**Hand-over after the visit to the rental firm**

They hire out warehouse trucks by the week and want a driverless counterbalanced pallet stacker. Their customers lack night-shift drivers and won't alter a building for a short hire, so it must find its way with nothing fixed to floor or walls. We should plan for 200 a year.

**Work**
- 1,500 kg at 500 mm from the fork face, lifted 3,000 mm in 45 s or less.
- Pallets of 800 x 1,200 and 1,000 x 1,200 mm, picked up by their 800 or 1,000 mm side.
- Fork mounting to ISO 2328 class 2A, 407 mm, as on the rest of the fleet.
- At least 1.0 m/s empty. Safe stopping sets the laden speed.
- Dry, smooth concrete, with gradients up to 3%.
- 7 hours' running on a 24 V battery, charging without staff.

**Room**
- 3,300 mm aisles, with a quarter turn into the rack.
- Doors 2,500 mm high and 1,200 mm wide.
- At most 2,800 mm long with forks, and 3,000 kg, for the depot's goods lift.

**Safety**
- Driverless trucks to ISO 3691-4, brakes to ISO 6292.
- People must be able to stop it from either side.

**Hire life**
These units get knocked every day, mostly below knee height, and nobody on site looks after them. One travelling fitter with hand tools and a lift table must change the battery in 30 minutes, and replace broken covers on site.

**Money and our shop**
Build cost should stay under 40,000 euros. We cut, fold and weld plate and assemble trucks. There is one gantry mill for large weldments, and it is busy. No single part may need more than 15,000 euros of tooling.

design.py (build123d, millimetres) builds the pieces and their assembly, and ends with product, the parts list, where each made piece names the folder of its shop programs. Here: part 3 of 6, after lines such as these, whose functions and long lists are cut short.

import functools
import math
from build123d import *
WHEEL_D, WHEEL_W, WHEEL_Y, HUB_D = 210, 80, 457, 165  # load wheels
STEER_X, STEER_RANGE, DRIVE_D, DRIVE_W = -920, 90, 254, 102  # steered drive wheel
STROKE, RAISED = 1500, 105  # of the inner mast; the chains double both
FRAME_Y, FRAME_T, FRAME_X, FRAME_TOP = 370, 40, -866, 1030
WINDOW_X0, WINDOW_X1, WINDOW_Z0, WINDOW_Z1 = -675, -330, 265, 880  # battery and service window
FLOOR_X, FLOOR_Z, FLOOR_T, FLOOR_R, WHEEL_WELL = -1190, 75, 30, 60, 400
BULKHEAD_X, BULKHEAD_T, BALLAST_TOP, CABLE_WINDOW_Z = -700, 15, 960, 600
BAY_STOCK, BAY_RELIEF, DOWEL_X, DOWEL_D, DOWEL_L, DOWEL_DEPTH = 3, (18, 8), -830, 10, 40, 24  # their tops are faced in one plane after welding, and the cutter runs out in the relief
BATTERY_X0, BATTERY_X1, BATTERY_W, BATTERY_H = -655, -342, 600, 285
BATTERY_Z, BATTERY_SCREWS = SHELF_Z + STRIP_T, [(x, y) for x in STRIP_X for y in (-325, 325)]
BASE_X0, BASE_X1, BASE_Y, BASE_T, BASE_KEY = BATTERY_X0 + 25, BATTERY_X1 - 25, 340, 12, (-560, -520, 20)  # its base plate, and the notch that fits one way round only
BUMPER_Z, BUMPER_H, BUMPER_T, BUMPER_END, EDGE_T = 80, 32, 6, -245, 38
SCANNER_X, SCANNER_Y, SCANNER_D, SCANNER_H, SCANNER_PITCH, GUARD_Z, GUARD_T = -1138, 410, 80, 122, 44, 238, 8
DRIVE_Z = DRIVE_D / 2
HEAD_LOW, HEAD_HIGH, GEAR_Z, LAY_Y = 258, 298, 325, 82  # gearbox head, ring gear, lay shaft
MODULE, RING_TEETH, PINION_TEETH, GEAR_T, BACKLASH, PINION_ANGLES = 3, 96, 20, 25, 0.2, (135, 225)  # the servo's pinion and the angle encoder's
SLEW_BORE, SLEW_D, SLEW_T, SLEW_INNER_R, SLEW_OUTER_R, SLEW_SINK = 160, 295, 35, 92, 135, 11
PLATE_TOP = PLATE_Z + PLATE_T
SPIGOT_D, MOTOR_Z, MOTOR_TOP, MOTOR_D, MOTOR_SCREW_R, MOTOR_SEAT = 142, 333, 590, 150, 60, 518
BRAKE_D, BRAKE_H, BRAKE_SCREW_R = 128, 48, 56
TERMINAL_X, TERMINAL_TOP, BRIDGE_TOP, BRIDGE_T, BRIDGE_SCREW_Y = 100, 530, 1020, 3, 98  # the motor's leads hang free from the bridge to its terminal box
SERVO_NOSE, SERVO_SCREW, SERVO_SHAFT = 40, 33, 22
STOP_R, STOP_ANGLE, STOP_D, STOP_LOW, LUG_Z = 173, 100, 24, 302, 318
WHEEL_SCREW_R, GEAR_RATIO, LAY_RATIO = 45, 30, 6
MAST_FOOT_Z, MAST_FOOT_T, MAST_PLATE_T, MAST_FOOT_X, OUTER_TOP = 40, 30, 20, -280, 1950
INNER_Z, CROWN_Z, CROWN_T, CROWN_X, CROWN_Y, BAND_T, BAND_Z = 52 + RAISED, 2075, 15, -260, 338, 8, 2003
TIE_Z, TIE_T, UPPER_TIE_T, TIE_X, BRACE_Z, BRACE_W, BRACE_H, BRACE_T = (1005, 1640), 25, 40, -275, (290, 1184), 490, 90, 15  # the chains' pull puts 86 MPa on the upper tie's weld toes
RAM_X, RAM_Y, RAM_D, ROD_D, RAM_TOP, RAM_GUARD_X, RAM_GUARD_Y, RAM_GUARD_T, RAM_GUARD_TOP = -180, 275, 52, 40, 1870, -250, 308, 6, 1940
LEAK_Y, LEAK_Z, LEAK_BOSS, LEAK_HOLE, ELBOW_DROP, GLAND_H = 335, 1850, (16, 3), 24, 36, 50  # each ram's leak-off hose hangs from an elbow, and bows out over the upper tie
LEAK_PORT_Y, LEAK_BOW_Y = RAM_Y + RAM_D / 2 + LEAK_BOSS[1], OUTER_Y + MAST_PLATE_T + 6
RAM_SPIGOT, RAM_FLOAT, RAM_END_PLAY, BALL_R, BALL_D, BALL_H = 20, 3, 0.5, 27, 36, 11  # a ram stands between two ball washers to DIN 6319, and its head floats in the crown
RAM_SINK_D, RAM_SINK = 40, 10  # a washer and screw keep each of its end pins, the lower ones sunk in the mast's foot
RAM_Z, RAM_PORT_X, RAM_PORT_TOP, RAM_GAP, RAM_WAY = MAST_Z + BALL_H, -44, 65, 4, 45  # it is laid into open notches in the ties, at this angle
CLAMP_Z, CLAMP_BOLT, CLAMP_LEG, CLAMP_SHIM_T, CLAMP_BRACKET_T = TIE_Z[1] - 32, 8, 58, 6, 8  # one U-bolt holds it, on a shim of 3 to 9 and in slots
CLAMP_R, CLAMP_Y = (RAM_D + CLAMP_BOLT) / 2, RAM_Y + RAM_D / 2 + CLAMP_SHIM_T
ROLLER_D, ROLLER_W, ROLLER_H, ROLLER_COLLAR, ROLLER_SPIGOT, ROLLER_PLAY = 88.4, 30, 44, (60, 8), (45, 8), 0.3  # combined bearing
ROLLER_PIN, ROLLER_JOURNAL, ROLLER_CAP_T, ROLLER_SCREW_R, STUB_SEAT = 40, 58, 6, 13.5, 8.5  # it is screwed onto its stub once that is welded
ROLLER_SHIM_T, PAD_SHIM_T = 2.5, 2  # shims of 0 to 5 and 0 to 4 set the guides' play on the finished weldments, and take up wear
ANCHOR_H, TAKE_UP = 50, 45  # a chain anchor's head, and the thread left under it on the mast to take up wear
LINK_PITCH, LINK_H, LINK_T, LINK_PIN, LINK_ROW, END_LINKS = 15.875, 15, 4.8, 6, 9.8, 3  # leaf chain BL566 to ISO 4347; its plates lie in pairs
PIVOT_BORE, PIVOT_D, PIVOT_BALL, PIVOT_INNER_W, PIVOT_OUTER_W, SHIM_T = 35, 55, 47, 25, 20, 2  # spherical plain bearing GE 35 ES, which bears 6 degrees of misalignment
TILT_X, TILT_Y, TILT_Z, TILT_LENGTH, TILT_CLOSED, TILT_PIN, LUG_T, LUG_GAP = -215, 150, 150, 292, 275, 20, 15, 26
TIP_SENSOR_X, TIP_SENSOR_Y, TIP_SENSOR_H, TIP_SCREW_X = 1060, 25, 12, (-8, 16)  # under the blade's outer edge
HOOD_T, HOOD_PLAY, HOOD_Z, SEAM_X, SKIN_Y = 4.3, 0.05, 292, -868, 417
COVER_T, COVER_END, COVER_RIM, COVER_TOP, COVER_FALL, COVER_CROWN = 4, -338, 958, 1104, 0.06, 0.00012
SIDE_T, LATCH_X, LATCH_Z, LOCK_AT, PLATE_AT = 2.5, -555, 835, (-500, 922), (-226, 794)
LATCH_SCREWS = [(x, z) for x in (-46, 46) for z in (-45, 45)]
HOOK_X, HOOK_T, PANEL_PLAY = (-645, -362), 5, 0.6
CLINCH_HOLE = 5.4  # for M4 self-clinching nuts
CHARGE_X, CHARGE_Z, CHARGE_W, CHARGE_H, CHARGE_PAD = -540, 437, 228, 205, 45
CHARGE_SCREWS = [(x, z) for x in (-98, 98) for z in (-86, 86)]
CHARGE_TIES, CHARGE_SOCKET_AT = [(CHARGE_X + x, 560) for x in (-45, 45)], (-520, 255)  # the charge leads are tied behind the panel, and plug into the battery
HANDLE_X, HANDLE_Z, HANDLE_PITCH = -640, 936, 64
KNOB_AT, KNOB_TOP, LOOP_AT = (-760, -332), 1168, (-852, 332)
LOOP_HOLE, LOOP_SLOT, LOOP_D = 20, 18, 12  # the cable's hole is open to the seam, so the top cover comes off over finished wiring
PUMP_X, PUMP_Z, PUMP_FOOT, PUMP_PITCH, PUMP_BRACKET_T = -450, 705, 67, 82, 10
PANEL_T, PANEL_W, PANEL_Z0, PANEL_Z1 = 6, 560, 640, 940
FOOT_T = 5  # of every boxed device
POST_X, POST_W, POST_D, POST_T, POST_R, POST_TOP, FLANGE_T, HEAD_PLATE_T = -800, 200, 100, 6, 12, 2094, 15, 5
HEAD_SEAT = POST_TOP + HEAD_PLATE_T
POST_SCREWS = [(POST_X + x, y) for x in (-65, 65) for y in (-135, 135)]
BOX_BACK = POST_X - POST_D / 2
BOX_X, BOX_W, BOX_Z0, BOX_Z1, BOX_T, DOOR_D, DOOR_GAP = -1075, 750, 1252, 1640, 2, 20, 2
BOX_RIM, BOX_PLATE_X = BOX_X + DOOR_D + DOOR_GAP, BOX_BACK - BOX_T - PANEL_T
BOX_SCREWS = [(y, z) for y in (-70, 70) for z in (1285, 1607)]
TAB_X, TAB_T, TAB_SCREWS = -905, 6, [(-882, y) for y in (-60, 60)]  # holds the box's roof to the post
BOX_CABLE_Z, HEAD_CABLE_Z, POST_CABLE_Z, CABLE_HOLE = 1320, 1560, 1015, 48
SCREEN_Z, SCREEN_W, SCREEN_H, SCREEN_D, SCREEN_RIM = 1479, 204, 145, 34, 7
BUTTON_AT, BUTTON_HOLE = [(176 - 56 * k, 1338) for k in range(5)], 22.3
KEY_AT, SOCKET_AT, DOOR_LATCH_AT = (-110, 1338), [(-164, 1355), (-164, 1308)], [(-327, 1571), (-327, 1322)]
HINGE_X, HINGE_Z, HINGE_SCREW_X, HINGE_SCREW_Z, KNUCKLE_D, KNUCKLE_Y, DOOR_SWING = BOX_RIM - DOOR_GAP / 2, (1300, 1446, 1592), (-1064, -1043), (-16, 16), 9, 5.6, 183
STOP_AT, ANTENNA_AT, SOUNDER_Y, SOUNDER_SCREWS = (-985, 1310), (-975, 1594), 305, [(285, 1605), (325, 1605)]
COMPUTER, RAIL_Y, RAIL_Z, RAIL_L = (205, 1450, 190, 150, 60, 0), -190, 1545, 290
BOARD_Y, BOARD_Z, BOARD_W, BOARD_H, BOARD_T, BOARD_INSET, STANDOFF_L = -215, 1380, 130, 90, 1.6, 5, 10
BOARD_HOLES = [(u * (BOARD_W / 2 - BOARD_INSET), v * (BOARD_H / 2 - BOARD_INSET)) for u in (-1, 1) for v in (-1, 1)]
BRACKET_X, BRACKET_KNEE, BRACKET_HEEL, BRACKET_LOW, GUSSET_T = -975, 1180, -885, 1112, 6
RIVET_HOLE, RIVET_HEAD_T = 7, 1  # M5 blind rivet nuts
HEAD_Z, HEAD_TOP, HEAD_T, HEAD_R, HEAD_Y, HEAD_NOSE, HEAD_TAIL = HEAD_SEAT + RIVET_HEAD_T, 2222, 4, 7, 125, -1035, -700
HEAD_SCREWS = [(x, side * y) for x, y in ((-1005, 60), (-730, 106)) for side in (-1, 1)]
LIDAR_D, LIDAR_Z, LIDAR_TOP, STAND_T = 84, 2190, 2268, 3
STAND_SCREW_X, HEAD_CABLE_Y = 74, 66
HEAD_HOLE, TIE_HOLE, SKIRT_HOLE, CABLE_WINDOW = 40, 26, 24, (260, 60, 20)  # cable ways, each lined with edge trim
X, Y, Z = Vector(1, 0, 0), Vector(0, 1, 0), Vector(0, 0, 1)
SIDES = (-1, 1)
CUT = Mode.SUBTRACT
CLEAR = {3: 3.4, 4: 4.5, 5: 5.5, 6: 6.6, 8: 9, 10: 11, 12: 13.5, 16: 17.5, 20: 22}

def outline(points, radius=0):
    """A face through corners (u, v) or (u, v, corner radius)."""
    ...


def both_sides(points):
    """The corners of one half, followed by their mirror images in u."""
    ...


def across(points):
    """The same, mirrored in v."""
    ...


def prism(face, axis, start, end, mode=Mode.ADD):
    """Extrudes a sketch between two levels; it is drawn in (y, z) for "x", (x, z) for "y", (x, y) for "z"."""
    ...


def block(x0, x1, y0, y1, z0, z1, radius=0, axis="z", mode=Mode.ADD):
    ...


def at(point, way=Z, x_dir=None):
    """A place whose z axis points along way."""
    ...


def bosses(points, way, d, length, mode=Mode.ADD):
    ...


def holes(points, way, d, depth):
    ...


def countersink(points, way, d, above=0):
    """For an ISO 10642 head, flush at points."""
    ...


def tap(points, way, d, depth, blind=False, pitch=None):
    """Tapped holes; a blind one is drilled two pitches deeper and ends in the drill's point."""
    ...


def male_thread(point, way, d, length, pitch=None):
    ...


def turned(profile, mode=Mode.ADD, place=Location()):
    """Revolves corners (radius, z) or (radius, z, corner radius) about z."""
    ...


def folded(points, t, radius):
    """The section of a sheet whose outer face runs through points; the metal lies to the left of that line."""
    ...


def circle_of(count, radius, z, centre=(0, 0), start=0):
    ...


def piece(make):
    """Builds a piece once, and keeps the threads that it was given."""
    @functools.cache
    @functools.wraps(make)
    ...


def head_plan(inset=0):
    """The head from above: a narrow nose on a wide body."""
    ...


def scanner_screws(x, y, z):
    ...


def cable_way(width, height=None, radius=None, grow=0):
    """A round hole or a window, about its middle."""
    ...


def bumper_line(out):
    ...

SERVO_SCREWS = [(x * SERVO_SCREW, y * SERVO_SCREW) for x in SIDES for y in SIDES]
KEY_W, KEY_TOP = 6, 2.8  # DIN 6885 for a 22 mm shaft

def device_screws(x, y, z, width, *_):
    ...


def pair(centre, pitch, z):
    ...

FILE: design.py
@piece
def make_post_flange():
    with BuildPart() as flange:
        block(POST_X - 85, POST_X + 85, -157, 157, BALLAST_TOP, BALLAST_TOP + FLANGE_T, 12)
        holes([(x, y, BALLAST_TOP) for x, y in POST_SCREWS], Z, CLEAR[12], FLANGE_T)
    return flange.part


@piece
def make_box_tab():
    with BuildPart() as tab:
        prism(outline(across([(TAB_X, POST_W / 2 - POST_R, 10), (BOX_BACK, POST_W / 2 - POST_R)])), "z", BOX_Z1, BOX_Z1 + TAB_T)
        holes([(*p, BOX_Z1) for p in TAB_SCREWS], Z, CLEAR[8], TAB_T)
    return tab.part


BRACKET_LINE = [(BRACKET_X, BOX_Z0), (BRACKET_X, BRACKET_KNEE), (BRACKET_HEEL, BRACKET_LOW)]


@piece
def make_gusset():
    with BuildPart() as gusset:
        prism(outline([BRACKET_LINE[0], *[(*p, 8) for p in BRACKET_LINE[1:]], (POST_X - 20, BRACKET_LOW, 4), (POST_X - 20, BOX_Z0, 4)]), "y", -GUSSET_T / 2, GUSSET_T / 2)
    return gusset.part


@piece
def make_bracket_front():
    with BuildPart() as front:
        prism(folded([*BRACKET_LINE, (BOX_BACK, BRACKET_LOW)], 4, 4), "y", -POST_W / 2, POST_W / 2)
    return front.part


def tray(base, rim):
    """A 2 mm sheet at x = base with four flanges to x = rim; the top and bottom ones lap the sides."""
    # the corners are welded shut and dressed before coating, and are drawn open as folded
    half, bend, way = BOX_W / 2, 2 * BOX_T, 1 if rim > base else -1
    prism(folded([(rim, half), (base, half), (base, -half), (rim, -half)][::way], BOX_T, BOX_T), "z", BOX_Z0 + bend + 1, BOX_Z1 - bend - 1)
    prism(folded([(rim, BOX_Z1), (base, BOX_Z1), (base, BOX_Z0), (rim, BOX_Z0)][::way], BOX_T, BOX_T), "y", bend + 1 - half, half - bend - 1)
    for side in SIDES:
        block(base + way * (bend + 2), rim, side * half, side * (half - BOX_T), BOX_Z0 + BOX_T + 0.4, BOX_Z1 - BOX_T - 0.4)
    for z in (BOX_Z0, BOX_Z1 - BOX_T):
        block(base + way * (bend + 2), rim, -half, half, z, z + BOX_T)


BOX_LOOP_AT = (-900, LOOP_AT[1])


def hinge_screws(x, y):
    return [(x, y, z + step) for z in HINGE_Z for step in HINGE_SCREW_Z]


@piece
def make_box():
    with BuildPart() as box:
        tray(BOX_BACK, BOX_RIM)
        holes([(BOX_BACK, y, z) for y, z in BOX_SCREWS], -X, CLEAR[6], BOX_T)
        holes([(BOX_BACK, y, z) for y, z in SOUNDER_SCREWS], -X, CLEAR[5], BOX_T)
        holes([(BOX_BACK, SOUNDER_Y, SOUNDER_SCREWS[0][1])], -X, 10, BOX_T)
        holes([(BOX_BACK, 0, z) for z in (BOX_CABLE_Z, HEAD_CABLE_Z)], -X, CABLE_HOLE, BOX_T)
        holes([(*BOX_LOOP_AT, BOX_Z0)], Z, 20.5, BOX_T)
        holes([(*p, BOX_Z1) for p in TAB_SCREWS], -Z, CLEAR[8], BOX_T)
        holes([(x, -BOX_W / 2, z) for x, z in (STOP_AT, ANTENNA_AT)], Y, BUTTON_HOLE, BOX_W)
        holes(hinge_screws(HINGE_SCREW_X[1], BOX_W / 2), -Y, CLINCH_HOLE, BOX_T)
    return box.part


@piece
def make_door():
    with BuildPart() as door:
        tray(BOX_X, BOX_X + DOOR_D)
        block(BOX_X, BOX_X + BOX_T, SCREEN_RIM - SCREEN_W / 2 - 0.5, SCREEN_W / 2 - SCREEN_RIM + 0.5, SCREEN_Z - SCREEN_H / 2 + SCREEN_RIM - 0.5, SCREEN_Z + SCREEN_H / 2 - SCREEN_RIM + 0.5, 2, "x", CUT)
        holes([(BOX_X, y, z) for y, z in (*BUTTON_AT, KEY_AT, *SOCKET_AT, *DOOR_LATCH_AT)], X, BUTTON_HOLE, BOX_T)
        holes(hinge_screws(HINGE_SCREW_X[0], BOX_W / 2), -Y, CLINCH_HOLE, BOX_T)
    return door.part


@piece
def make_catch_strip():  # the door's latches close behind it
    with BuildPart() as strip:
        block(BOX_RIM, BOX_RIM + BOX_T, BOX_T - BOX_W / 2, 25 - BOX_W / 2, BOX_Z0 + 10, BOX_Z1 - 10)
    return strip.part


@piece
def make_screen_clamp():
    back, half = BOX_X + SCREEN_D + BOX_T, SCREEN_W / 2 + 4
    with BuildPart() as clamp:
        prism(folded(across([(BOX_X + BOX_T, -half), (back, -half)]), BOX_T, BOX_T), "z", SCREEN_Z - 20, SCREEN_Z + 20)
        holes([(back, y, SCREEN_Z) for y in (-70, 70)], -X, CLEAR[4], BOX_T)
    return clamp.part


RAIL_SCREWS = [(RAIL_Y + side * (RAIL_L / 2 - 8), RAIL_Z) for side in SIDES]


@piece
def make_box_plate():
    with BuildPart() as plate:
        block(BOX_PLATE_X, BOX_PLATE_X + PANEL_T, -342, 342, BOX_Z0 + 14, BOX_Z1 - 14, 6, "x")
        holes([(BOX_PLATE_X, y, z) for y, z in BOX_SCREWS], X, CLEAR[6], PANEL_T)
        holes([(BOX_PLATE_X, y, z) for y, z in SOUNDER_SCREWS], X, CLEAR[5], PANEL_T)
        holes([(BOX_PLATE_X, SOUNDER_Y, SOUNDER_SCREWS[0][1])], X, 10, PANEL_T)
        holes([(BOX_PLATE_X, 0, z) for z in (BOX_CABLE_Z, HEAD_CABLE_Z)], X, CABLE_HOLE, PANEL_T)
        tap(device_screws(BOX_PLATE_X, *COMPUTER) + [(BOX_PLATE_X, y, z) for y, z in RAIL_SCREWS], X, 5, PANEL_T)
        tap([(BOX_PLATE_X, BOARD_Y + u, BOARD_Z + v) for u, v in BOARD_HOLES], X, 3, PANEL_T)
    return plate.part


@piece
def make_output_board():
    with BuildPart() as board:
        block(-BOARD_W / 2, BOARD_W / 2, -BOARD_H / 2, BOARD_H / 2, 0, BOARD_T)
        holes([(*p, 0) for p in BOARD_HOLES], Z, 3.2, BOARD_T)
    return board.part


STAND_SCREWS = [(POST_X + side * STAND_SCREW_X, 0) for side in SIDES]


@piece
def make_head_plate():
    with BuildPart() as plate:
        prism(head_plan(), "z", POST_TOP, HEAD_SEAT)
        holes([(x, y, HEAD_SEAT) for x, y in HEAD_SCREWS], -Z, CLEAR[5], HEAD_PLATE_T)
        holes([(POST_X, HEAD_CABLE_Y, HEAD_SEAT)], -Z, HEAD_HOLE, HEAD_PLATE_T)
        tap([(*p, HEAD_SEAT) for p in STAND_SCREWS], -Z, 5, HEAD_PLATE_T)
    return plate.part


@piece
def make_lidar_stand():
    high = LIDAR_Z - HEAD_SEAT
    with BuildPart() as stand:
        prism(folded(both_sides([(-STAND_SCREW_X - 12, 0), (-52 + STAND_T, 0), (-52 + STAND_T, high - STAND_T)]), STAND_T, STAND_T), "y", -35, 35)
        holes([(side * STAND_SCREW_X, 0, 0) for side in SIDES], Z, CLEAR[5], STAND_T)
        holes([(side * 28, 0, high) for side in SIDES], -Z, CLEAR[5], STAND_T)
        holes([(0, 0, high)], -Z, 20, STAND_T)
    return stand.part


# ---------------------------------------------------------------- standard parts
SOCKET = {3: 2.5, 4: 3, 5: 4, 6: 5, 8: 6, 10: 8, 12: 10, 16: 14, 20: 17}
CAP_HEAD = {3: 5.5, 4: 7, 5: 8.5, 6: 10, 8: 13, 10: 16, 12: 18, 16: 24, 20: 30}
BUTTON_HEAD = {4: 7.6, 5: 9.5, 6: 10.5, 8: 14, 10: 17.5}


def hexagon(flats):
    return outline([p[:2] for p in circle_of(6, flats / math.sqrt(3), 0)])


@functools.cache
def make_screw(standard, d, length):
    lead = 0.1 * d
    shank, socket = [(0, -length), (d / 2 - lead, -length), (d / 2, lead - length)], SOCKET[d]
    with BuildPart() as screw:
        if standard == "ISO4762":
            turned([*shank, (d / 2, 0), (CAP_HEAD[d] / 2, 0), (CAP_HEAD[d] / 2, d - lead), (CAP_HEAD[d] / 2 - lead, d), (0, d)])
            prism(hexagon(socket), "z", 0.45 * d, d, CUT)
        elif standard == "ISO10642":
            turned([*shank, (d / 2, -0.62 * d), (1.12 * d, 0), (0, 0)])
            prism(hexagon(0.8 * socket), "z", -0.4 * d, 0, CUT)
        elif standard == "ISO4017":
            turned([*shank, (d / 2, 0), (0, 0)])
            prism(hexagon(CAP_HEAD[d]), "z", 0, 0.625 * d)
        else:
            head = BUTTON_HEAD[d] / 2
            turned([*shank, (d / 2, 0), (head, 0), (head, 0.1 * d), (0.6 * head, 0.55 * d, 0.3 * d), (0, 0.55 * d)])
            prism(hexagon(0.8 * socket), "z", 0.2 * d, d, CUT)
    return screw.part


@piece
def make_nut(d, flats, high, pitch=None):
    with BuildPart() as nut:
        prism(hexagon(flats), "z", 0, high)
        tap([(0, 0, 0)], Z, d, high, pitch=pitch)
    return nut.part


@piece
def make_washer(bore, d, t):
    with BuildPart() as washer:
        turned([(bore / 2, 0), (d / 2, 0), (d / 2, t), (bore / 2, t)])
    return washer.part

@piece
def make_dowel():  # ISO 2338
    r = DOWEL_D / 2
    with BuildPart() as dowel:
        turned([(0, 0), (r - 1, 0), (r, 1), (r, DOWEL_L - 1), (r - 1, DOWEL_L), (0, DOWEL_L)])
    return dowel.part


@piece
def make_lock_nut():  # ISO 7040, M5
    with BuildPart() as nut:
        prism(hexagon(8), "z", 0, 4.7)
        turned([(0, 4.7), (3.75, 4.7), (3.2, 6.2), (0, 6.2)])
        holes([(0, 0, 0)], Z, 5, 6.2)
    return nut.part


@piece
def make_clinch_nut():  # M4
    with BuildPart() as nut:
        turned([(2, -0.9), (CLINCH_HOLE / 2, -0.9), (CLINCH_HOLE / 2, 0), (3.95, 0), (3.95, 2), (2, 2)])
    return nut.part


@piece
def make_rivet_nut():  # M5, as set in the head's wall
    r, collar, end = RIVET_HOLE / 2, -HEAD_T - 1.5, -12
    with BuildPart() as nut:
        turned([(2.8, RIVET_HEAD_T), (5, RIVET_HEAD_T), (5, 0), (r, 0), (r, -HEAD_T), (4.7, -HEAD_T), (4.7, collar), (r - 0.05, collar), (r - 0.05, end), (0, end), (0, end + 5.5), (2.8, end + 5.5)])
        tap([(0, 0, end + 5.5)], -Z, 5, 5.5)
    return nut.part


@piece
def make_grease_nipple():  # DIN 71412 A, M6
    with BuildPart() as nipple:
        prism(hexagon(7), "z", 0, 3)
        turned([(0, 3), (3, 3), (2.45, 4.4), (2.45, 5.8), (3.25, 6.8), (3.25, 7.9), (1.6, 10.5), (0, 10.5)])
        male_thread((0, 0, 0), -Z, 6, 5.5)
    return nipple.part


@piece
def make_edge_trim(grip, *size):
    """Rubber channel round the edge of a cable way, in a wall from z = 0 to grip"""
    with BuildPart() as trim:
        prism(cable_way(*size, grow=2), "z", -1.5, 0)
        prism(cable_way(*size), "z", 0, grip)
        prism(cable_way(*size, grow=2), "z", grip, grip + 1.5)
        prism(cable_way(*size, grow=-1.5), "z", -1.5, grip + 1.5, CUT)
    return trim.part


@piece
def make_grommet():  # slit, so that it goes round the cable and is pushed along the slot once the top cover is on
    bore, groove, rim = LOOP_D / 2, LOOP_HOLE / 2, LOOP_HOLE / 2 + 3.5
    with BuildPart() as grommet:
        turned([(bore, -2), (rim, -2, 1.5), (rim, 0), (groove, 0), (groove, COVER_T), (rim, COVER_T), (rim, COVER_T + 2, 1.5), (bore, COVER_T + 2)])
        block(0, rim, -0.1, 0.1, -2, COVER_T + 2, mode=CUT)
    return grommet.part


def track(radius, width, depth, middle=0):
    """The parting line of a bearing's two rings, with the row of balls or rollers as a ridge."""
    return [(radius, middle - width / 2), (radius, middle - depth), (radius + depth, middle), (radius, middle + depth), (radius, middle + width / 2)]


@piece
def make_bearing_ring(size, outer):
    bore, d, width = size
    r, c, half = (d if outer else bore) / 2, 0.8 * (-1 if outer else 1), width / 2
    with BuildPart() as ring:
        turned([*track((bore + d) / 4 + 0.05 * outer, width, width / 4), (r + c, half), (r, half - 0.8), (r, 0.8 - half), (r + c, -half)])
    return ring.part


@piece
def make_tyre():
    half, r, bore = WHEEL_W / 2, WHEEL_D / 2, (HUB_D + 0.04) / 2
    with BuildPart() as tyre:
        turned([(bore, -half), (r, 2 - half, 5), (r, half - 2, 5), (bore, half)])
    return tyre.part


@piece
def make_pivot_ring(outer):
    half = (PIVOT_OUTER_W if outer else PIVOT_INNER_W) / 2
    with BuildPart() as ring:
        if outer:
            turned([(0, -half), (PIVOT_D / 2 - 1, -half), (PIVOT_D / 2, 1 - half), (PIVOT_D / 2, half - 1), (PIVOT_D / 2 - 1, half), (0, half)])
            Sphere(PIVOT_BALL / 2 + 0.04, mode=CUT)
        else:
            Sphere(PIVOT_BALL / 2)
            turned([(PIVOT_BORE / 2, -half), (PIVOT_D / 2, -half), (PIVOT_D / 2, half), (PIVOT_BORE / 2, half)], Mode.INTERSECT)
    return ring.part


ROLLER_BACK = ROLLER_COLLAR[1] + ROLLER_SHIM_T
ROLLER_FACE = ROLLER_BACK + ROLLER_W
ROLLER_SEAT, ROLLER_RIB = ROLLER_FACE - ROLLER_CAP_T, 4
STUB_END = ROLLER_SEAT - ROLLER_SHIM_T


def roller_screws(z, place=Location()):
    return [(place * Pos(side * ROLLER_SCREW_R, 0, z)).position for side in SIDES]


@piece
def make_roller_core():  # the stub, welded round its collar
    (spigot, deep), (collar, high), r = ROLLER_SPIGOT, ROLLER_COLLAR, ROLLER_PIN / 2 - 0.01
    with BuildPart() as core:
        turned([(0, -deep), (spigot / 2 - 1.1, -deep), (spigot / 2 - 0.1, 1 - deep), (spigot / 2 - 0.1, 0), (collar / 2, 0), (collar / 2, high), (r, high), (r, STUB_END - 1), (r - 1, STUB_END), (0, STUB_END)])
        tap(roller_screws(STUB_END), -Z, 5, 16, True)
    return core.part


@piece
def make_roller_shim():  # lies on the stub's end, and sets how far the whole roller stands out
    with BuildPart() as shim:
        bosses([(0, 0, STUB_END)], Z, ROLLER_PIN - 1, ROLLER_SHIM_T)
        holes(roller_screws(STUB_END), Z, CLEAR[5], ROLLER_SHIM_T)
    return shim.part


@piece
def make_roller_ring():  # with its row of rollers
    bore, recess, low, high = ROLLER_JOURNAL / 2 + 0.03, ROLLER_JOURNAL / 2 + ROLLER_RIB + 0.5, ROLLER_BACK + ROLLER_RIB + 0.05, ROLLER_FACE - ROLLER_RIB - 0.05
    with BuildPart() as ring:
        turned([(recess, ROLLER_BACK), (recess, low), (bore, low), (bore, high), (recess, high), (recess, ROLLER_FACE), (ROLLER_D / 2, ROLLER_FACE, 3), (ROLLER_D / 2, ROLLER_BACK, 3)])
    return ring.part


@piece
def make_roller_cap():  # the inner ring, with the side roller that runs on the other channel's web
    bore, journal, rib, low, high = ROLLER_PIN / 2, ROLLER_JOURNAL / 2, ROLLER_JOURNAL / 2 + ROLLER_RIB, ROLLER_BACK + ROLLER_RIB, ROLLER_FACE - ROLLER_RIB
    with BuildPart() as cap:
        bosses([(-7, 0, ROLLER_H - 13)], X, 26, 14)
        split(bisect_by=Plane.XY.offset(ROLLER_SEAT))
        turned([(0, ROLLER_SEAT), (bore, ROLLER_SEAT), (bore, ROLLER_BACK + 1), (bore + 1, ROLLER_BACK), (rib, ROLLER_BACK), (rib, low), (journal, low), (journal, high), (rib, high), (rib, ROLLER_FACE), (0, ROLLER_FACE)])
        holes(roller_screws(ROLLER_FACE), -Z, CLEAR[5], ROLLER_CAP_T)
        countersink(roller_screws(ROLLER_FACE), -Z, 5)
    return cap.part


ANCHOR_PIN_Z = ANCHOR_H - 8
CHAIN_END_H = ANCHOR_PIN_Z + END_LINKS * LINK_PITCH


@piece
def make_chain_anchor(thread):
    with BuildPart() as anchor:
        prism(outline(both_sides([(10, 0), (10, ANCHOR_H, 8)])), "y", -19, 19)
        for y in (-LINK_ROW, 0, LINK_ROW):  # slots for the chain's inner plates
            block(-11, 11, y - LINK_T / 2 - 0.2, y + LINK_T / 2 + 0.2, ANCHOR_PIN_Z - 12, ANCHOR_H + 1, mode=CUT)
        bosses([(0, -21, ANCHOR_PIN_Z)], Y, LINK_PIN, 42)
        male_thread((0, 0, 0), -Z, 16, thread)
    return anchor.part


@piece
def make_chain_end():
    """The first links of a leaf chain, from the anchor's pin."""
    inner = [(k * LINK_ROW - LINK_T / 2, k * LINK_ROW + LINK_T / 2) for k in (-1, 0, 1)]
    edge = inner[-1][1] + LINK_T / 2
    outer = [(-edge, inner[0][0] - 0.1), *[(a[1] + 0.1, b[0] - 0.1) for a, b in zip(inner, inner[1:])], (inner[-1][1] + 0.1, edge)]
    with BuildPart() as chain:
        for k in range(END_LINKS):
            for y0, y1 in outer if k % 2 else inner:
                block(-LINK_H / 2, LINK_H / 2, y0, y1, k * LINK_PITCH - LINK_H / 2, (k + 1) * LINK_PITCH + LINK_H / 2, 7, "y")
        bosses([(0, -edge - 1, k * LINK_PITCH) for k in range(1, END_LINKS + 1)], Y, LINK_PIN, 2 * edge + 2)
        holes([(0, -edge, 0)], Y, LINK_PIN + 0.1, 2 * edge)
    return chain.part


@piece
def make_cable_tensioner():  # a spring inside draws a grip on the cable downward
    with BuildPart() as tensioner:
        prism(hexagon(24), "z", 0, 8)
        turned([(0, 8), (11, 8), (11, 130, 3), (0, 130)])
        male_thread((0, 0, 0), -Z, 20, TIE_T + 2, 1.5)
        holes([(0, 0, 130)], -Z, 8.5, 130 + TIE_T + 2)
    return tensioner.part


@piece
def make_panel_handle():
    half = HANDLE_PITCH / 2
    with BuildPart() as handle:
        prism(outline(both_sides([(half + 5, 0), (half + 5, 26, 12)])), "y", -5, 5)
        block(5 - half, half - 5, -5, 5, -10, 19, 5, "y", CUT)
        tap([(side * half, 0, 0) for side in SIDES], Z, 4, 9)
    return handle.part


@piece
def make_tie_mount():
    with BuildPart() as mount:
        block(-7, 7, -7, 15, 0, 2, 3)
        block(-7, 7, 9, 15, 2, 6)
        holes([(0, 0, 0)], Z, CLEAR[5], 2)
    return mount.part


# ---------------------------------------------------------------- drive unit, round the steering axis
@piece
def make_slew_ring(outer):
    line = track(114 + 0.1 * outer, SLEW_T, 9, SLEW_T / 2)
    r, c = (SLEW_D / 2, -1.5) if outer else (SLEW_BORE / 2, 1.5)
    with BuildPart() as ring:
        turned([*line, (r + c, SLEW_T), (r, SLEW_T - 1.5), (r, 1.5), (r + c, 0)])
        if outer:
            tap(circle_of(12, SLEW_OUTER_R, SLEW_T), -Z, 10, SLEW_T)
        else:
            holes(circle_of(12, SLEW_INNER_R, SLEW_T), -Z, CLEAR[10], SLEW_T)
            holes(circle_of(12, SLEW_INNER_R, SLEW_T), -Z, 17.5, SLEW_SINK)
    return ring.part


ON_AXLE = at((0, 0, DRIVE_Z), Y)
MOTOR_SCREWS = circle_of(4, MOTOR_SCREW_R, MOTOR_SEAT, start=45)
BRAKE_SCREWS = circle_of(3, BRAKE_SCREW_R, MOTOR_TOP + BRAKE_H, start=0)
WHEEL_SCREWS = [(x, 15, DRIVE_Z + z) for x, z, _ in circle_of(5, WHEEL_SCREW_R, 0, start=90)]


@piece
def make_gearbox_housing():
    with BuildPart() as housing:
        turned([(0, 56), (82, 56, 4), (82, 135, 8), (45, 156, 6), (0, 156)], place=ON_AXLE)
        block(-40, 40, 56, 118, DRIVE_Z + 40, HEAD_LOW + 1, 14)
        bosses([(0, 0, HEAD_LOW)], Z, 220, GEAR_Z - HEAD_LOW)
        bosses([(0, LAY_Y, HEAD_LOW)], Z, 154, HEAD_HIGH - HEAD_LOW)
        bosses([(0, 0, GEAR_Z)], Z, SPIGOT_D - 0.06, MOTOR_Z - GEAR_Z)
        block(100, STOP_R + 12, -15, 15, LUG_Z - 14, LUG_Z, 4)  # meets the stop posts and passes the home switch
        turned([(0, 55), (22.55, 55), (22.55, 66), (72, 66), (72, 120.1), (22.55, 120.1), (22.55, 148), (0, 148)], CUT, ON_AXLE)
        holes([(0, LAY_Y, DRIVE_Z + 50)], Z, 30.1, 92)
        holes([(0, LAY_Y, HEAD_LOW + 9.9)], Z, 138, 20.2)
        holes([(0, 0, HEAD_LOW + 9.9)], Z, 40, 20.2)
        holes([(0, 0, MOTOR_Z)], -Z, 28.1, 50)
        tap(circle_of(12, SLEW_INNER_R, GEAR_Z), -Z, 10, 22)
        tap(circle_of(4, MOTOR_SCREW_R, MOTOR_Z, start=45), -Z, 8, 20)
    return housing.part


@piece
def make_gearbox_output():
    with BuildPart() as shaft:
        turned([(0, 23), (25, 23), (25, 35), (60, 35), (60, 55.9), (22.5, 55.9), (22.5, 102), (48, 102), (48, 95), (68, 95), (68, 120), (22.5, 120), (22.5, 146), (0, 146)], place=ON_AXLE)
        tap([(x, 35, z) for x, _, z in WHEEL_SCREWS], Y, 12, 20.9)
    return shaft.part


@piece
def make_gearbox_lay_shaft():
    with BuildPart() as shaft:
        turned([(0, DRIVE_Z + 49), (9, DRIVE_Z + 49), (12, DRIVE_Z + 70), (15, DRIVE_Z + 74), (15, HEAD_LOW + 10), (66, HEAD_LOW + 10), (66, HEAD_LOW + 30), (0, HEAD_LOW + 30)])
    return shaft.part


@piece
def make_gearbox_input():
    with BuildPart() as shaft:
        turned([(0, HEAD_LOW + 10), (15.5, HEAD_LOW + 10), (15.5, HEAD_LOW + 30), (14, HEAD_LOW + 30), (14, MOTOR_Z - 1), (0, MOTOR_Z - 1)])
        holes([(0, 0, MOTOR_Z)], -Z, 20, 32)
        block(0, 12.6, -3, 3, MOTOR_Z - 32, MOTOR_Z, mode=CUT)
    return shaft.part


@piece
def make_drive_wheel():
    half, r = DRIVE_W / 2, DRIVE_D / 2
    with BuildPart() as wheel:
        turned([(25.05, 15), (88, 15, 6), (88, -half), (r, 3 - half, 8), (r, half - 3, 8), (88, half), (88, 35, 4), (25.05, 35)], place=ON_AXLE)
        holes(WHEEL_SCREWS, Y, CLEAR[12], 20)
    return wheel.part


@piece
def make_motor_stator():
    r = MOTOR_D / 2
    with BuildPart() as stator:
        turned([(10.05, MOTOR_Z), (70, MOTOR_Z), (70, PLATE_TOP + 10), (r, PLATE_TOP + 15), (r, MOTOR_TOP - 3), (r - 3, MOTOR_TOP), (10.05, MOTOR_TOP), (10.05, MOTOR_TOP - 20), (41, MOTOR_TOP - 20), (41, MOTOR_Z + 20), (10.05, MOTOR_Z + 20)])
        for z in range(440, 510, 14):  # cooling ribs
            turned([(r - 4, z), (r + 1, z), (r + 1, z + 7), (r - 4, z + 7)], CUT)
        block(66, TERMINAL_X + 22, -40, 40, TERMINAL_TOP - 60, TERMINAL_TOP, 6, "x")  # terminal box
        holes(MOTOR_SCREWS, -Z, CLEAR[8], MOTOR_SEAT - MOTOR_Z)
        holes(MOTOR_SCREWS, Z, 15, MOTOR_TOP - MOTOR_SEAT)
        tap([(x, y, MOTOR_TOP) for x, y, _ in BRAKE_SCREWS], -Z, 6, 16)
    return stator.part


@piece
def make_motor_rotor():
    with BuildPart() as rotor:
        turned([(0, MOTOR_Z - 30), (9.99, MOTOR_Z - 30), (9.99, MOTOR_Z + 20.1), (16, MOTOR_Z + 20.1), (16, MOTOR_Z + 55), (40.5, MOTOR_Z + 55), (40.5, MOTOR_TOP - 55), (16, MOTOR_TOP - 55), (16, MOTOR_TOP - 20.1), (9.99, MOTOR_TOP - 20.1), (9.99, MOTOR_TOP + BRAKE_H + 20), (0, MOTOR_TOP + BRAKE_H + 20)])
        block(0, 12.4, -2.99, 2.99, MOTOR_Z - 28, MOTOR_Z - 3)  # keys for the gearbox and the brake
        block(0, 12.4, -2.99, 2.99, MOTOR_TOP + 2, MOTOR_TOP + 20)
    return rotor.part


@piece
def make_brake_body():
    with BuildPart() as body:
        turned([(50, 0), (BRAKE_D / 2, 0), (BRAKE_D / 2, BRAKE_H - 2), (BRAKE_D / 2 - 2, BRAKE_H), (17.5, BRAKE_H), (17.5, 9.3), (50, 9.3)])
        holes([(x, y, 0) for x, y, _ in BRAKE_SCREWS], Z, 6.4, BRAKE_H)
        tap(pair((0, 0), 74, BRAKE_H), -Z, 5, 12)
    return body.part


@piece
def make_brake_disc():
    with BuildPart() as disc:
        turned([(10, 0.1), (49, 0.1), (49, 9.1), (17, 9.1), (17, 20), (10, 20)])
        block(0, 12.8, -3, 3, 0, 21, mode=CUT)
    return disc.part


@piece
def make_motor_encoder():
    with BuildPart() as encoder:
        bosses([(0, 0, 0)], Z, 58, 32)
        block(-10, 10, -45, 45, 0, FOOT_T, 8)
        holes([(0, 0, 0)], Z, 20.2, 22)
        holes(pair((0, 0), 74, 0), Z, CLEAR[5], FOOT_T)
    return encoder.part


SERVO_LOW = GEAR_Z - 2 - PLATE_TOP  # the pinion's lower face, from the servo's flange


def seat_flange():
    """The flange and nose that servo and angle encoder share."""
    block(-40, 40, -40, 40, 0, 10, 6)
    bosses([(0, 0, 0)], -Z, SERVO_NOSE - 0.05, 49)
    turned([(0, -50), (14.05, -50), (14.05, -30.1), (16.5, -30.1), (16.5, -19.9), (0, -19.9)], CUT)
    holes([(*p, 0) for p in SERVO_SCREWS], Z, CLEAR[6], 10)


@piece
def make_servo_case():
    with BuildPart() as case:
        seat_flange()
        bosses([(0, 0, 0)], Z, 70, 85)
        block(-30, 30, -30, 30, 85, 195, 7)
        bosses([(0, 0, 195)], Z, 52, 25)
    return case.part


@piece
def make_angle_encoder():
    with BuildPart() as case:
        seat_flange()
        turned([(0, 10), (29, 10), (29, 70, 3), (0, 70)])
    return case.part


@piece
def make_servo_shaft():
    shoulder = SERVO_LOW + GEAR_T + 1
    with BuildPart() as shaft:
        turned([(0, SERVO_LOW + 0.5), (SERVO_SHAFT / 2 - 0.01, SERVO_LOW + 0.5), (SERVO_SHAFT / 2 - 0.01, shoulder), (14, shoulder), (14, -30), (16, -30), (16, -20), (0, -20)])
        block(0, SERVO_SHAFT / 2 + 2.5, 0.01 - KEY_W / 2, KEY_W / 2 - 0.01, SERVO_LOW + 3, shoulder - 3)
        tap([(0, 0, SERVO_LOW + 0.5)], Z, 8, 18)
    return shaft.part


@piece
def make_home_switch():
    with BuildPart() as switch:
        male_thread((0, 0, 0), Z, 12, 110, 1)
    return switch.part


# ---------------------------------------------------------------- hydraulics
def spigot(end, way):
    """Half the outline of a ram's end pin, from its shoulder at z = 0."""
    return [(RAM_SPIGOT / 2, 0), (RAM_SPIGOT / 2, way * (end - 1)), (RAM_SPIGOT / 2 - 1, way * end), (0, way * end)]


BARREL_END, ROD_END = (BALL_H + t + RAM_END_PLAY for t in (MAST_FOOT_T - RAM_SINK, CROWN_T))


@piece
def make_ram_barrel():
    long = RAM_TOP - GLAND_H - RAM_Z
    with BuildPart() as barrel:
        turned([*spigot(BARREL_END, -1)[::-1], (RAM_D / 2 - 1, 0), (RAM_D / 2, 1), (RAM_D / 2, long - 1), (RAM_D / 2 - 1, long), (ROD_D / 2 + 0.05, long), (ROD_D / 2 + 0.05, 40), (0, 40)])
        block(RAM_PORT_X - 14, 5 - RAM_D / 2, -14, 14, 25, RAM_PORT_TOP, 3, "y")  # the port, with the hose-burst valve in it
        tap([(0, 0, -BARREL_END)], Z, 10, 22)
    return barrel.part


@piece
def make_ram_gland():  # holds the seals and the rod's guide; the ram's maker welds it on with its leak-off port to the right or the left
    bore, r, port = ROD_D / 2 + 0.05, RAM_D / 2, (0, LEAK_PORT_Y - RAM_Y, LEAK_Z - RAM_TOP)
    with BuildPart() as gland:
        turned([(bore, -GLAND_H), (r - 1, -GLAND_H), (r, 1 - GLAND_H), (r, -2), (r - 2, 0), (bore, 0)])
        bosses([port], -Y, LEAK_BOSS[0], LEAK_BOSS[1] + 2)
        tap([port], -Y, 10, 11, pitch=1)
    return gland.part


@piece
def make_leak_elbow():
    """Its stud points to -z, and its hose to -y."""
    reach = LEAK_Y - LEAK_PORT_Y
    with BuildPart() as elbow:
        bosses([(0, 0, 0)], Z, 14, 12)
        prism(hexagon(14), "z", 12, 18)
        turned([(0, 18), (6, 18), (6, reach + 6, 4), (0, reach + 6)])
        bosses([(0, 0, reach)], -Y, 9, ELBOW_DROP)
        bosses([(0, -ELBOW_DROP, reach)], Y, 13, 20)  # the hose's ferrule
        male_thread((0, 0, 0), -Z, 10, 7, 1)
    return elbow.part


@piece
def make_ram_rod():
    long = CROWN_Z - BALL_H - RAISED - RAM_Z - 45
    with BuildPart() as rod:
        turned([(0, -long), (ROD_D / 2, -long), (ROD_D / 2, -1), (ROD_D / 2 - 1, 0), *spigot(ROD_END, 1)])
        tap([(0, 0, ROD_END)], -Z, 10, 22)
    return rod.part


BALL_CENTRE, BALL_CONE = BALL_H + 18.5, math.radians(30)


@piece
def make_ball_washer():  # DIN 6319 C, as it lies in its seat
    with BuildPart() as washer:
        with Locations((0, 0, BALL_CENTRE)):
            Sphere(BALL_R)
        turned([(RAM_SPIGOT / 2 + 0.5, 0), (BALL_D / 2, 0), (BALL_D / 2, BALL_H), (RAM_SPIGOT / 2 + 0.5, BALL_H)], Mode.INTERSECT)
    return washer.part


@piece
def make_ball_seat():  # DIN 6319 D
    on_cone = lambda r: (r, BALL_CENTRE - BALL_R / math.cos(BALL_CONE) + r * math.tan(BALL_CONE))
    bore, rim = on_cone(11.6), on_cone(16)
    with BuildPart() as seat:
        turned([(bore[0], 0), (BALL_D / 2, 0), (BALL_D / 2, rim[1]), rim, bore])
    return seat.part


@piece
def make_u_bolt():  # its legs point to +y
    with BuildPart() as bolt:
        with BuildSketch(Plane.XZ):
            with Locations((-CLAMP_R, 0)):
                Circle(CLAMP_BOLT / 2)
        revolve(axis=Axis.Z, revolution_arc=180)
        for side in SIDES:
            bosses([(side * CLAMP_R, 0, 0)], Y, CLAMP_BOLT, CLAMP_LEG)
            male_thread((side * CLAMP_R, CLAMP_LEG, 0), -Y, CLAMP_BOLT, 30)
    return bolt.part


TILT_PORTS = (46, 174)


def cylinder_eye(x, way):
    bosses([(x, -12.5, 0)], Y, 40, 25)
    block(x, x + way * 24, -12.5, 12.5, -16, 16)
    holes([(x, -12.5, 0)], Y, TILT_PIN + 0.2, 25)


@piece
def make_tilt_barrel():  # 40/25 x 100
    with BuildPart() as barrel:
        turned([(0, 24), (23, 24), (25, 26), (25, 237), (23, 239), (0, 239)], place=at((0, 0, 0), X))
        bosses([(x, 0, 0) for x in TILT_PORTS], Z, 21, 35)
        holes([(42, 0, 0)], X, 40, 132)
        holes([(174, 0, 0)], X, 25.1, 66)
        cylinder_eye(0, 1)
    return barrel.part


@piece
def make_tilt_rod():
    with BuildPart() as rod:
        bosses([(42, 0, 0)], X, 39.9, 32)
        bosses([(42, 0, 0)], X, 25, TILT_CLOSED - 64)
        cylinder_eye(TILT_CLOSED, -1)
    return rod.part


VALVE_TOP, VALVE_PORTS, GAUGE_PORT = 132, (-40, 0, 40), (0, -80, 110)


@piece
def make_power_unit():  # along y, round its centre block
    with BuildPart() as unit:
        block(-67, 67, -22, 22, -PUMP_FOOT, 67, 6, "y")
        turned([(0, 22), (62, 22), (62, 47), (98, 47, 10), (98, 176), (100, 179), (98, 182), (98, 307, 10), (0, 307)], place=at((0, 0, 0), Y))
        turned([(0, 22), (56, 22), (56, 176, 4), (36, 178), (32, 184), (0, 184)], place=at((0, 0, 0), -Y))
        block(-63, 63, -80, 22, 67, VALVE_TOP, 3, "y")
        for x in VALVE_PORTS:  # solenoids
            block(x - 16, x + 16, -12, 20, VALVE_TOP, VALVE_TOP + 45, 4)
        block(-18, 18, -72, -34, VALVE_TOP, VALVE_TOP + 62, 4)
        bosses([(-86, -65, 0)], -Y, 62, 55)  # starting contactor
        bosses([(0, 88, 95)], Z, 34, 28)  # filler
        tap([(side * PUMP_PITCH / 2, 0, -PUMP_FOOT) for side in SIDES], Z, 10, 20)
        tap([GAUGE_PORT], Y, 12, 15, pitch=1.5)  # in the rams' line
    return unit.part


@piece
def make_pressure_sensor():
    with BuildPart() as sensor:
        prism(hexagon(22), "z", 0, 10)
        turned([(0, 10), (10, 10), (10, 45, 2), (6, 45), (6, 55), (0, 55)])
        male_thread((0, 0, 0), -Z, 12, 12, 1.5)
    return sensor.part


# ---------------------------------------------------------------- electrics and sensors
BATTERY_POLES, BATTERY_PLUG, PLUG_W, PLUG_H = [(-600, 230), (-600, -230)], (-635, -280), 52, 22  # plus and minus; CAN; the charge plug


@piece
def make_battery():
    (x, y), middle, (x0, x1, deep) = CHARGE_SOCKET_AT, (BATTERY_X0 + BATTERY_X1) / 2, BASE_KEY
    with BuildPart() as battery:
        block(BATTERY_X0, BATTERY_X1, -BATTERY_W / 2, BATTERY_W / 2, BASE_T, BATTERY_H, 8)
        block(BASE_X0, BASE_X1, -BASE_Y, BASE_Y, 0, BASE_T, 8)
        block(x0, x1, BASE_Y - deep, BASE_Y + 10, 0, BASE_T, 4, mode=CUT)
        prism(folded([(middle - 70, -BATTERY_W / 2), (middle - 70, -BATTERY_W / 2 - 55), (middle + 70, -BATTERY_W / 2 - 55), (middle + 70, -BATTERY_W / 2)], 12, 8), "z", 110, 135)  # handle
        bosses([(*p, BATTERY_H) for p in BATTERY_POLES], Z, 26, 18)
        bosses([(*BATTERY_PLUG, BATTERY_H)], Z, 16, 12)
        block(x - 31, x + 31, y - 25, y + 25, BATTERY_H, BATTERY_H + PLUG_H + 8, 3)  # charge socket
        block(x - PLUG_W / 2 + 0.02, x + PLUG_W / 2 - 0.02, y, y + 25, BATTERY_H + 4, BATTERY_H + PLUG_H + 4, 3, "y", CUT)  # its contact springs grip the plug
        holes([(*p, 0) for p in BATTERY_SCREWS], Z, CLEAR[10], BASE_T)
    return battery.part


@piece
def make_charge_plug():
    with BuildPart() as plug:
        block(-PLUG_W / 2, PLUG_W / 2, 0, 60, -PLUG_H / 2, PLUG_H / 2, 3, "y")
    return plug.part


@piece
def make_device(width, height, depth, studs=0, ribs=True):
    """A boxed unit that stands on z = 0, with a foot at each end of y"""
    with BuildPart() as device:
        block(-height / 2, height / 2, -width / 2, width / 2, 0, depth, 4)
        block(-min(height / 2 - 5, 14), min(height / 2 - 5, 14), -width / 2 - 15, width / 2 + 15, 0, FOOT_T, 3)
        holes(pair((0, 0), width + 16, 0), Z, CLEAR[5], FOOT_T)
        if studs:
            bosses([(0, (k - (studs - 1) / 2) * 30, depth) for k in range(studs)], Z, 14, 10)
        elif ribs:
            for x in range(-int(height / 2) + 12, int(height / 2) - 14, 12):
                block(x, x + 6, -width, width, depth - 8, depth, mode=CUT)
    return device.part


@piece
def make_sensor(width, height, depth, windows):
    """The same, with windows that look along +x."""
    with BuildPart() as sensor:
        add(make_device(width, height, depth, 0, False))
        holes([(height / 2, y, depth / 2) for y in windows], -X, 20, 2)
    return sensor.part


@piece
def make_disconnect_knob():
    long = KNOB_TOP - BALLAST_TOP - 80
    with BuildPart() as knob:
        turned([(0, 0), (6, 0), (6, long - 48), (11, long - 46), (13, long - 18), (26, long - 12, 3), (26, long, 5), (0, long)])
        male_thread((0, 0, 0), -Z, 8, 12)
    return knob.part


@piece
def make_disconnect():
    with BuildPart() as switch:
        add(make_device(68, 56, 80, 0, False))
        tap([(0, 0, 80)], -Z, 8, 16)
    return switch.part


@piece
def make_scanner():
    r = SCANNER_D / 2
    with BuildPart() as scanner:
        block(-r, r, -r, r, 0, 52, 26)
        turned([(0, 52), (r - 11, 52), (r - 2, SCANNER_H - 22), (r, SCANNER_H - 22), (r, SCANNER_H, 4), (0, SCANNER_H)])
        tap(scanner_screws(0, 0, 0), Z, 6, 14)
    return scanner.part


@piece
def make_contact_edge():
    with BuildPart() as edge:
        prism(folded(bumper_line(BUMPER_T + EDGE_T), EDGE_T, FLOOR_R + BUMPER_T), "z", BUMPER_Z, BUMPER_Z + BUMPER_H)
        prism(folded(bumper_line(BUMPER_T + EDGE_T + 1), 4, FLOOR_R + BUMPER_T + EDGE_T - 3), "z", BUMPER_Z + 12, BUMPER_Z + 17, CUT)
    return edge.part


def barrel(length):
    """The M22 x 1 barrel of a panel device to IEC 60947-5-1."""
    male_thread((0, 0, 0), -Z, 22, length, 1)


@piece
def make_button():
    with BuildPart() as button:
        turned([(0, 0), (14.5, 0), (14.5, 9, 1.5), (11.5, 9), (11.5, 7), (11, 7), (11, 11, 1), (0, 11)])
        barrel(40)
    return button.part


@piece
def make_key_switch():
    with BuildPart() as switch:
        turned([(0, 0), (14.5, 0), (14.5, 9, 1.5), (10, 9), (10, 16, 1), (0, 16)])
        block(-1.2, 1.2, -11, 11, 16, 38, 5, "x")
        barrel(40)
    return switch.part


@piece
def make_dome(d, high, radius):
    """A capped socket, an antenna or a lamp."""
    with BuildPart() as dome:
        turned([(0, 0), (d / 2, 0), (d / 2, high, radius), (0, high)])
        barrel(16)
    return dome.part


@piece
def make_stop_button():
    with BuildPart() as button:
        turned([(0, 0), (14.5, 0), (14.5, 12), (10, 12), (10, 18), (17, 20), (17, 30, 5), (0, 31)])
        barrel(45)
    return button.part


@piece
def make_stop_collar():
    with BuildPart() as collar:
        turned([(BUTTON_HOLE / 2, 0), (31, 0), (30, 27), (22, 27), (22, 2), (BUTTON_HOLE / 2, 2)])
    return collar.part


TONGUE_SEAT = BOX_RIM + BOX_T - BOX_X


@piece
def make_door_latch():
    with BuildPart() as latch:
        block(-42, 42, -15, 15, 0, 7, 8)
        barrel(TONGUE_SEAT - 0.1)
        holes([(0, 0, 7)], -Z, 14.1, TONGUE_SEAT + 7)
    return latch.part


@piece
def make_latch_lever():
    with BuildPart() as lever:
        block(-34, 10, -10, 10, 7.1, 15, 5)
        bosses([(0, 0, -TONGUE_SEAT)], Z, 14, TONGUE_SEAT + 7.1)
        block(-4, 4, -4, 4, -TONGUE_SEAT - 3.8, -TONGUE_SEAT)  # the square that turns the tongue
        tap([(0, 0, -TONGUE_SEAT - 3.8)], Z, 6, 16)
    return lever.part


@piece
def make_latch_tongue():
    with BuildPart() as tongue:
        block(-10, 10, -10, 35, 0, 4, 6)
        block(-4.05, 4.05, -4.05, 4.05, 0, 4, mode=CUT)
    return tongue.part


@piece
def make_paddle_latch():
    """Flange on y = 0, outside toward -y; its bolt closes behind the top of the frame's window."""
    deep, lintel = SKIN_Y + SIDE_T - FRAME_Y, WINDOW_Z1 - LATCH_Z
    with BuildPart() as latch:
        block(-54, 54, -3, 0, -65, 65, 14, "y")
        block(-37, 37, 0, deep + 10, -32, lintel - 4, 4, "y")
        block(-12, 12, deep + PANEL_PLAY, deep + 10, lintel - 8, lintel + 8)
        block(-12, 12, deep - 10, deep + 10, lintel - 8, lintel - PANEL_PLAY)  # the bolt's shoulder keeps the panel down on its hooks
        block(-33, 33, -3, 22, -28, 39, 6, "y", CUT)
        block(-30, 30, -4, 0, -6, 41, 5, "y")  # the paddle
        holes([(x, 0, z) for x, z in LATCH_SCREWS], -Y, CLEAR[4], 3)
    return latch.part


@piece
def make_hinge_leaf(fixed):
    """The box's leaf has the two outer knuckles and the pin, the door's the middle one."""
    way, knuckles = (1, [(-25, -10.1), (10.1, 25)]) if fixed else (-1, [(-10, 10)])
    with BuildPart() as leaf:
        block(HINGE_X + way * 5, HINGE_X + way * 19, 0, 3, -25, 25, 2, "y")
        for low, high in knuckles:
            block(HINGE_X, HINGE_X + way * 8, 0, 3, low, high)
            bosses([(HINGE_X, KNUCKLE_Y, low)], Z, KNUCKLE_D, high - low)
        bosses([(HINGE_X, KNUCKLE_Y, -25)], Z, 4 if fixed else 4.1, 50, Mode.ADD if fixed else CUT)
        holes([(HINGE_SCREW_X[fixed], 0, z) for z in HINGE_SCREW_Z], Y, CLEAR[4], 3)
    return leaf.part


@piece
def make_door_seal():  # 3 thick, squeezed to 2; its lip is stuck inside the box's rim
    with BuildPart() as seal:
        block(BOX_RIM - DOOR_GAP, BOX_RIM, -BOX_W / 2, BOX_W / 2, BOX_Z0, BOX_Z1)
        block(BOX_RIM, BOX_RIM + 5, 25 - BOX_W / 2, BOX_W / 2 - BOX_T, BOX_Z0 + BOX_T, BOX_Z1 - BOX_T)
        block(BOX_RIM - DOOR_GAP, BOX_RIM + 5, 8 - BOX_W / 2, BOX_W / 2 - 8, BOX_Z0 + 8, BOX_Z1 - 8, mode=CUT)
    return seal.part


@piece
def make_screen():
    w, h = SCREEN_W / 2, SCREEN_H / 2
    with BuildPart() as screen:
        block(-7, 0, -w, w, -h, h, 6, "x")
        block(0, SCREEN_D, SCREEN_RIM - w, w - SCREEN_RIM, SCREEN_RIM - h, h - SCREEN_RIM, 3, "x")
        block(-7, -5, -78, 78, -44, 48, mode=CUT)
        tap([(SCREEN_D, y, 0) for y in (-70, 70)], -X, 4, 10)
    return screen.part


@piece
def make_screen_glass():
    with BuildPart() as glass:
        block(-6.5, -5, -78, 78, -44, 48)
    return glass.part

@piece
def make_sounder():
    with BuildPart() as sounder:
        block(0, 75, -42, 42, -30, 105, 10, "x")
        for z in range(45, 95, 10):
            block(0, 2, -28, 28, z, z + 4, mode=CUT)
        tap([(0, y - SOUNDER_Y, 0) for y, _ in SOUNDER_SCREWS], X, 5, 12)
    return sounder.part


@piece
def make_rail():  # EN 60715, 35 x 7.5
    with BuildPart() as rail:
        prism(outline(both_sides([(13.5, 0), (13.5, 6.5), (17.5, 6.5), (17.5, 7.5), (12.5, 7.5), (12.5, 1)])), "y", -RAIL_L / 2, RAIL_L / 2)
        holes([(0, y - RAIL_Y, 0) for y, _ in RAIL_SCREWS], Z, CLEAR[5], 1)
    return rail.part


@piece
def make_rail_unit(width, height, depth):  # clips on the rail
    with BuildPart() as unit:
        prism(outline(both_sides([(height / 2, 4), (height / 2, 0.6 * depth), (0.3 * height, 0.6 * depth), (0.3 * height, depth)])), "y", -width / 2, width / 2)
        prism(outline(both_sides([(15.5, 4), (15.5, 6.5), (17.5, 6.5), (17.5, 7.5)])), "y", -width / 2, width / 2, CUT)
    return unit.part


@piece
def make_gland():  # M20 x 1.5 to EN 62444
    with BuildPart() as gland:
        prism(hexagon(24), "z", 0, 5)
        turned([(0, 5), (11.5, 5), (11.5, 22, 4), (0, 22)])
        male_thread((0, 0, 0), -Z, 20, 10, 1.5)
        holes([(0, 0, 22)], -Z, 12.2, 32)
    return gland.part


@piece
def make_standoff():
    with BuildPart() as standoff:
        prism(hexagon(5.5), "z", 0, STANDOFF_L)
        male_thread((0, 0, 0), -Z, 3, 5)
        tap([(0, 0, STANDOFF_L)], -Z, 3, 7)
    return standoff.part


@piece
def make_lidar():
    r, high = LIDAR_D / 2, LIDAR_TOP - LIDAR_Z
    with BuildPart() as lidar:
        turned([(0, 0), (r, 0), (r, 36), (r - 4, 38), (r - 1, high - 8), (r, high - 8), (r, high, 3), (0, high)])
        tap([(side * 28, 0, 0) for side in SIDES], Z, 5, 12)
    return lidar.part


@piece
def make_head_camera():
    """Looks ahead and down, from under a visor."""
    with BuildPart() as camera:
        prism(outline([(0, -30), (0, 30), (-18, 30, 4), (-50, -6, 3), (-26, -30, 3)]), "y", -62, 62)
        holes([(-38, y, -18) for y in (-36, 0, 36)], Vector(1, 0, 1), 16, 3)
        tap([(0, y, 0) for y in (-40, 40)], -X, 4, 10)
    return camera.part


@piece
def make_charge_plate():
    with BuildPart() as plate:
        block(-CHARGE_W / 2, CHARGE_W / 2, 0, 22, -CHARGE_H / 2, CHARGE_H / 2, 8, "y")
        for z in (-CHARGE_PAD, CHARGE_PAD):
            block(-70, 70, 17, 22, z - 20, z + 20, 6, "y", CUT)
            holes([(0, 0, z)], Y, 12.5, 22)
        holes([(x, 0, z) for x, z in CHARGE_SCREWS], Y, CLEAR[5], 22)
        holes([(x, 22, z) for x, z in CHARGE_SCREWS], -Y, 10, 6)
    return plate.part


@piece
def make_charge_pad():
    with BuildPart() as pad:
        block(-70, 70, 17, 23, -20, 20, 6, "y")
        male_thread((0, 17, 0), -Y, 12, 45)
    return pad.part


@piece
def make_tip_sensor():
    seats = [(x, 0, TIP_SENSOR_H) for x in TIP_SCREW_X]
    with BuildPart() as sensor:
        prism(outline([(-30, 0), (30, 0), (27, TIP_SENSOR_H, 3), (-18, TIP_SENSOR_H, 4)]), "y", -10, 10)
        holes([(31, 0, 5)], -X, 6, 4)
        holes(seats, -Z, CLEAR[4], TIP_SENSOR_H)
        countersink(seats, -Z, 4)
    return sensor.part
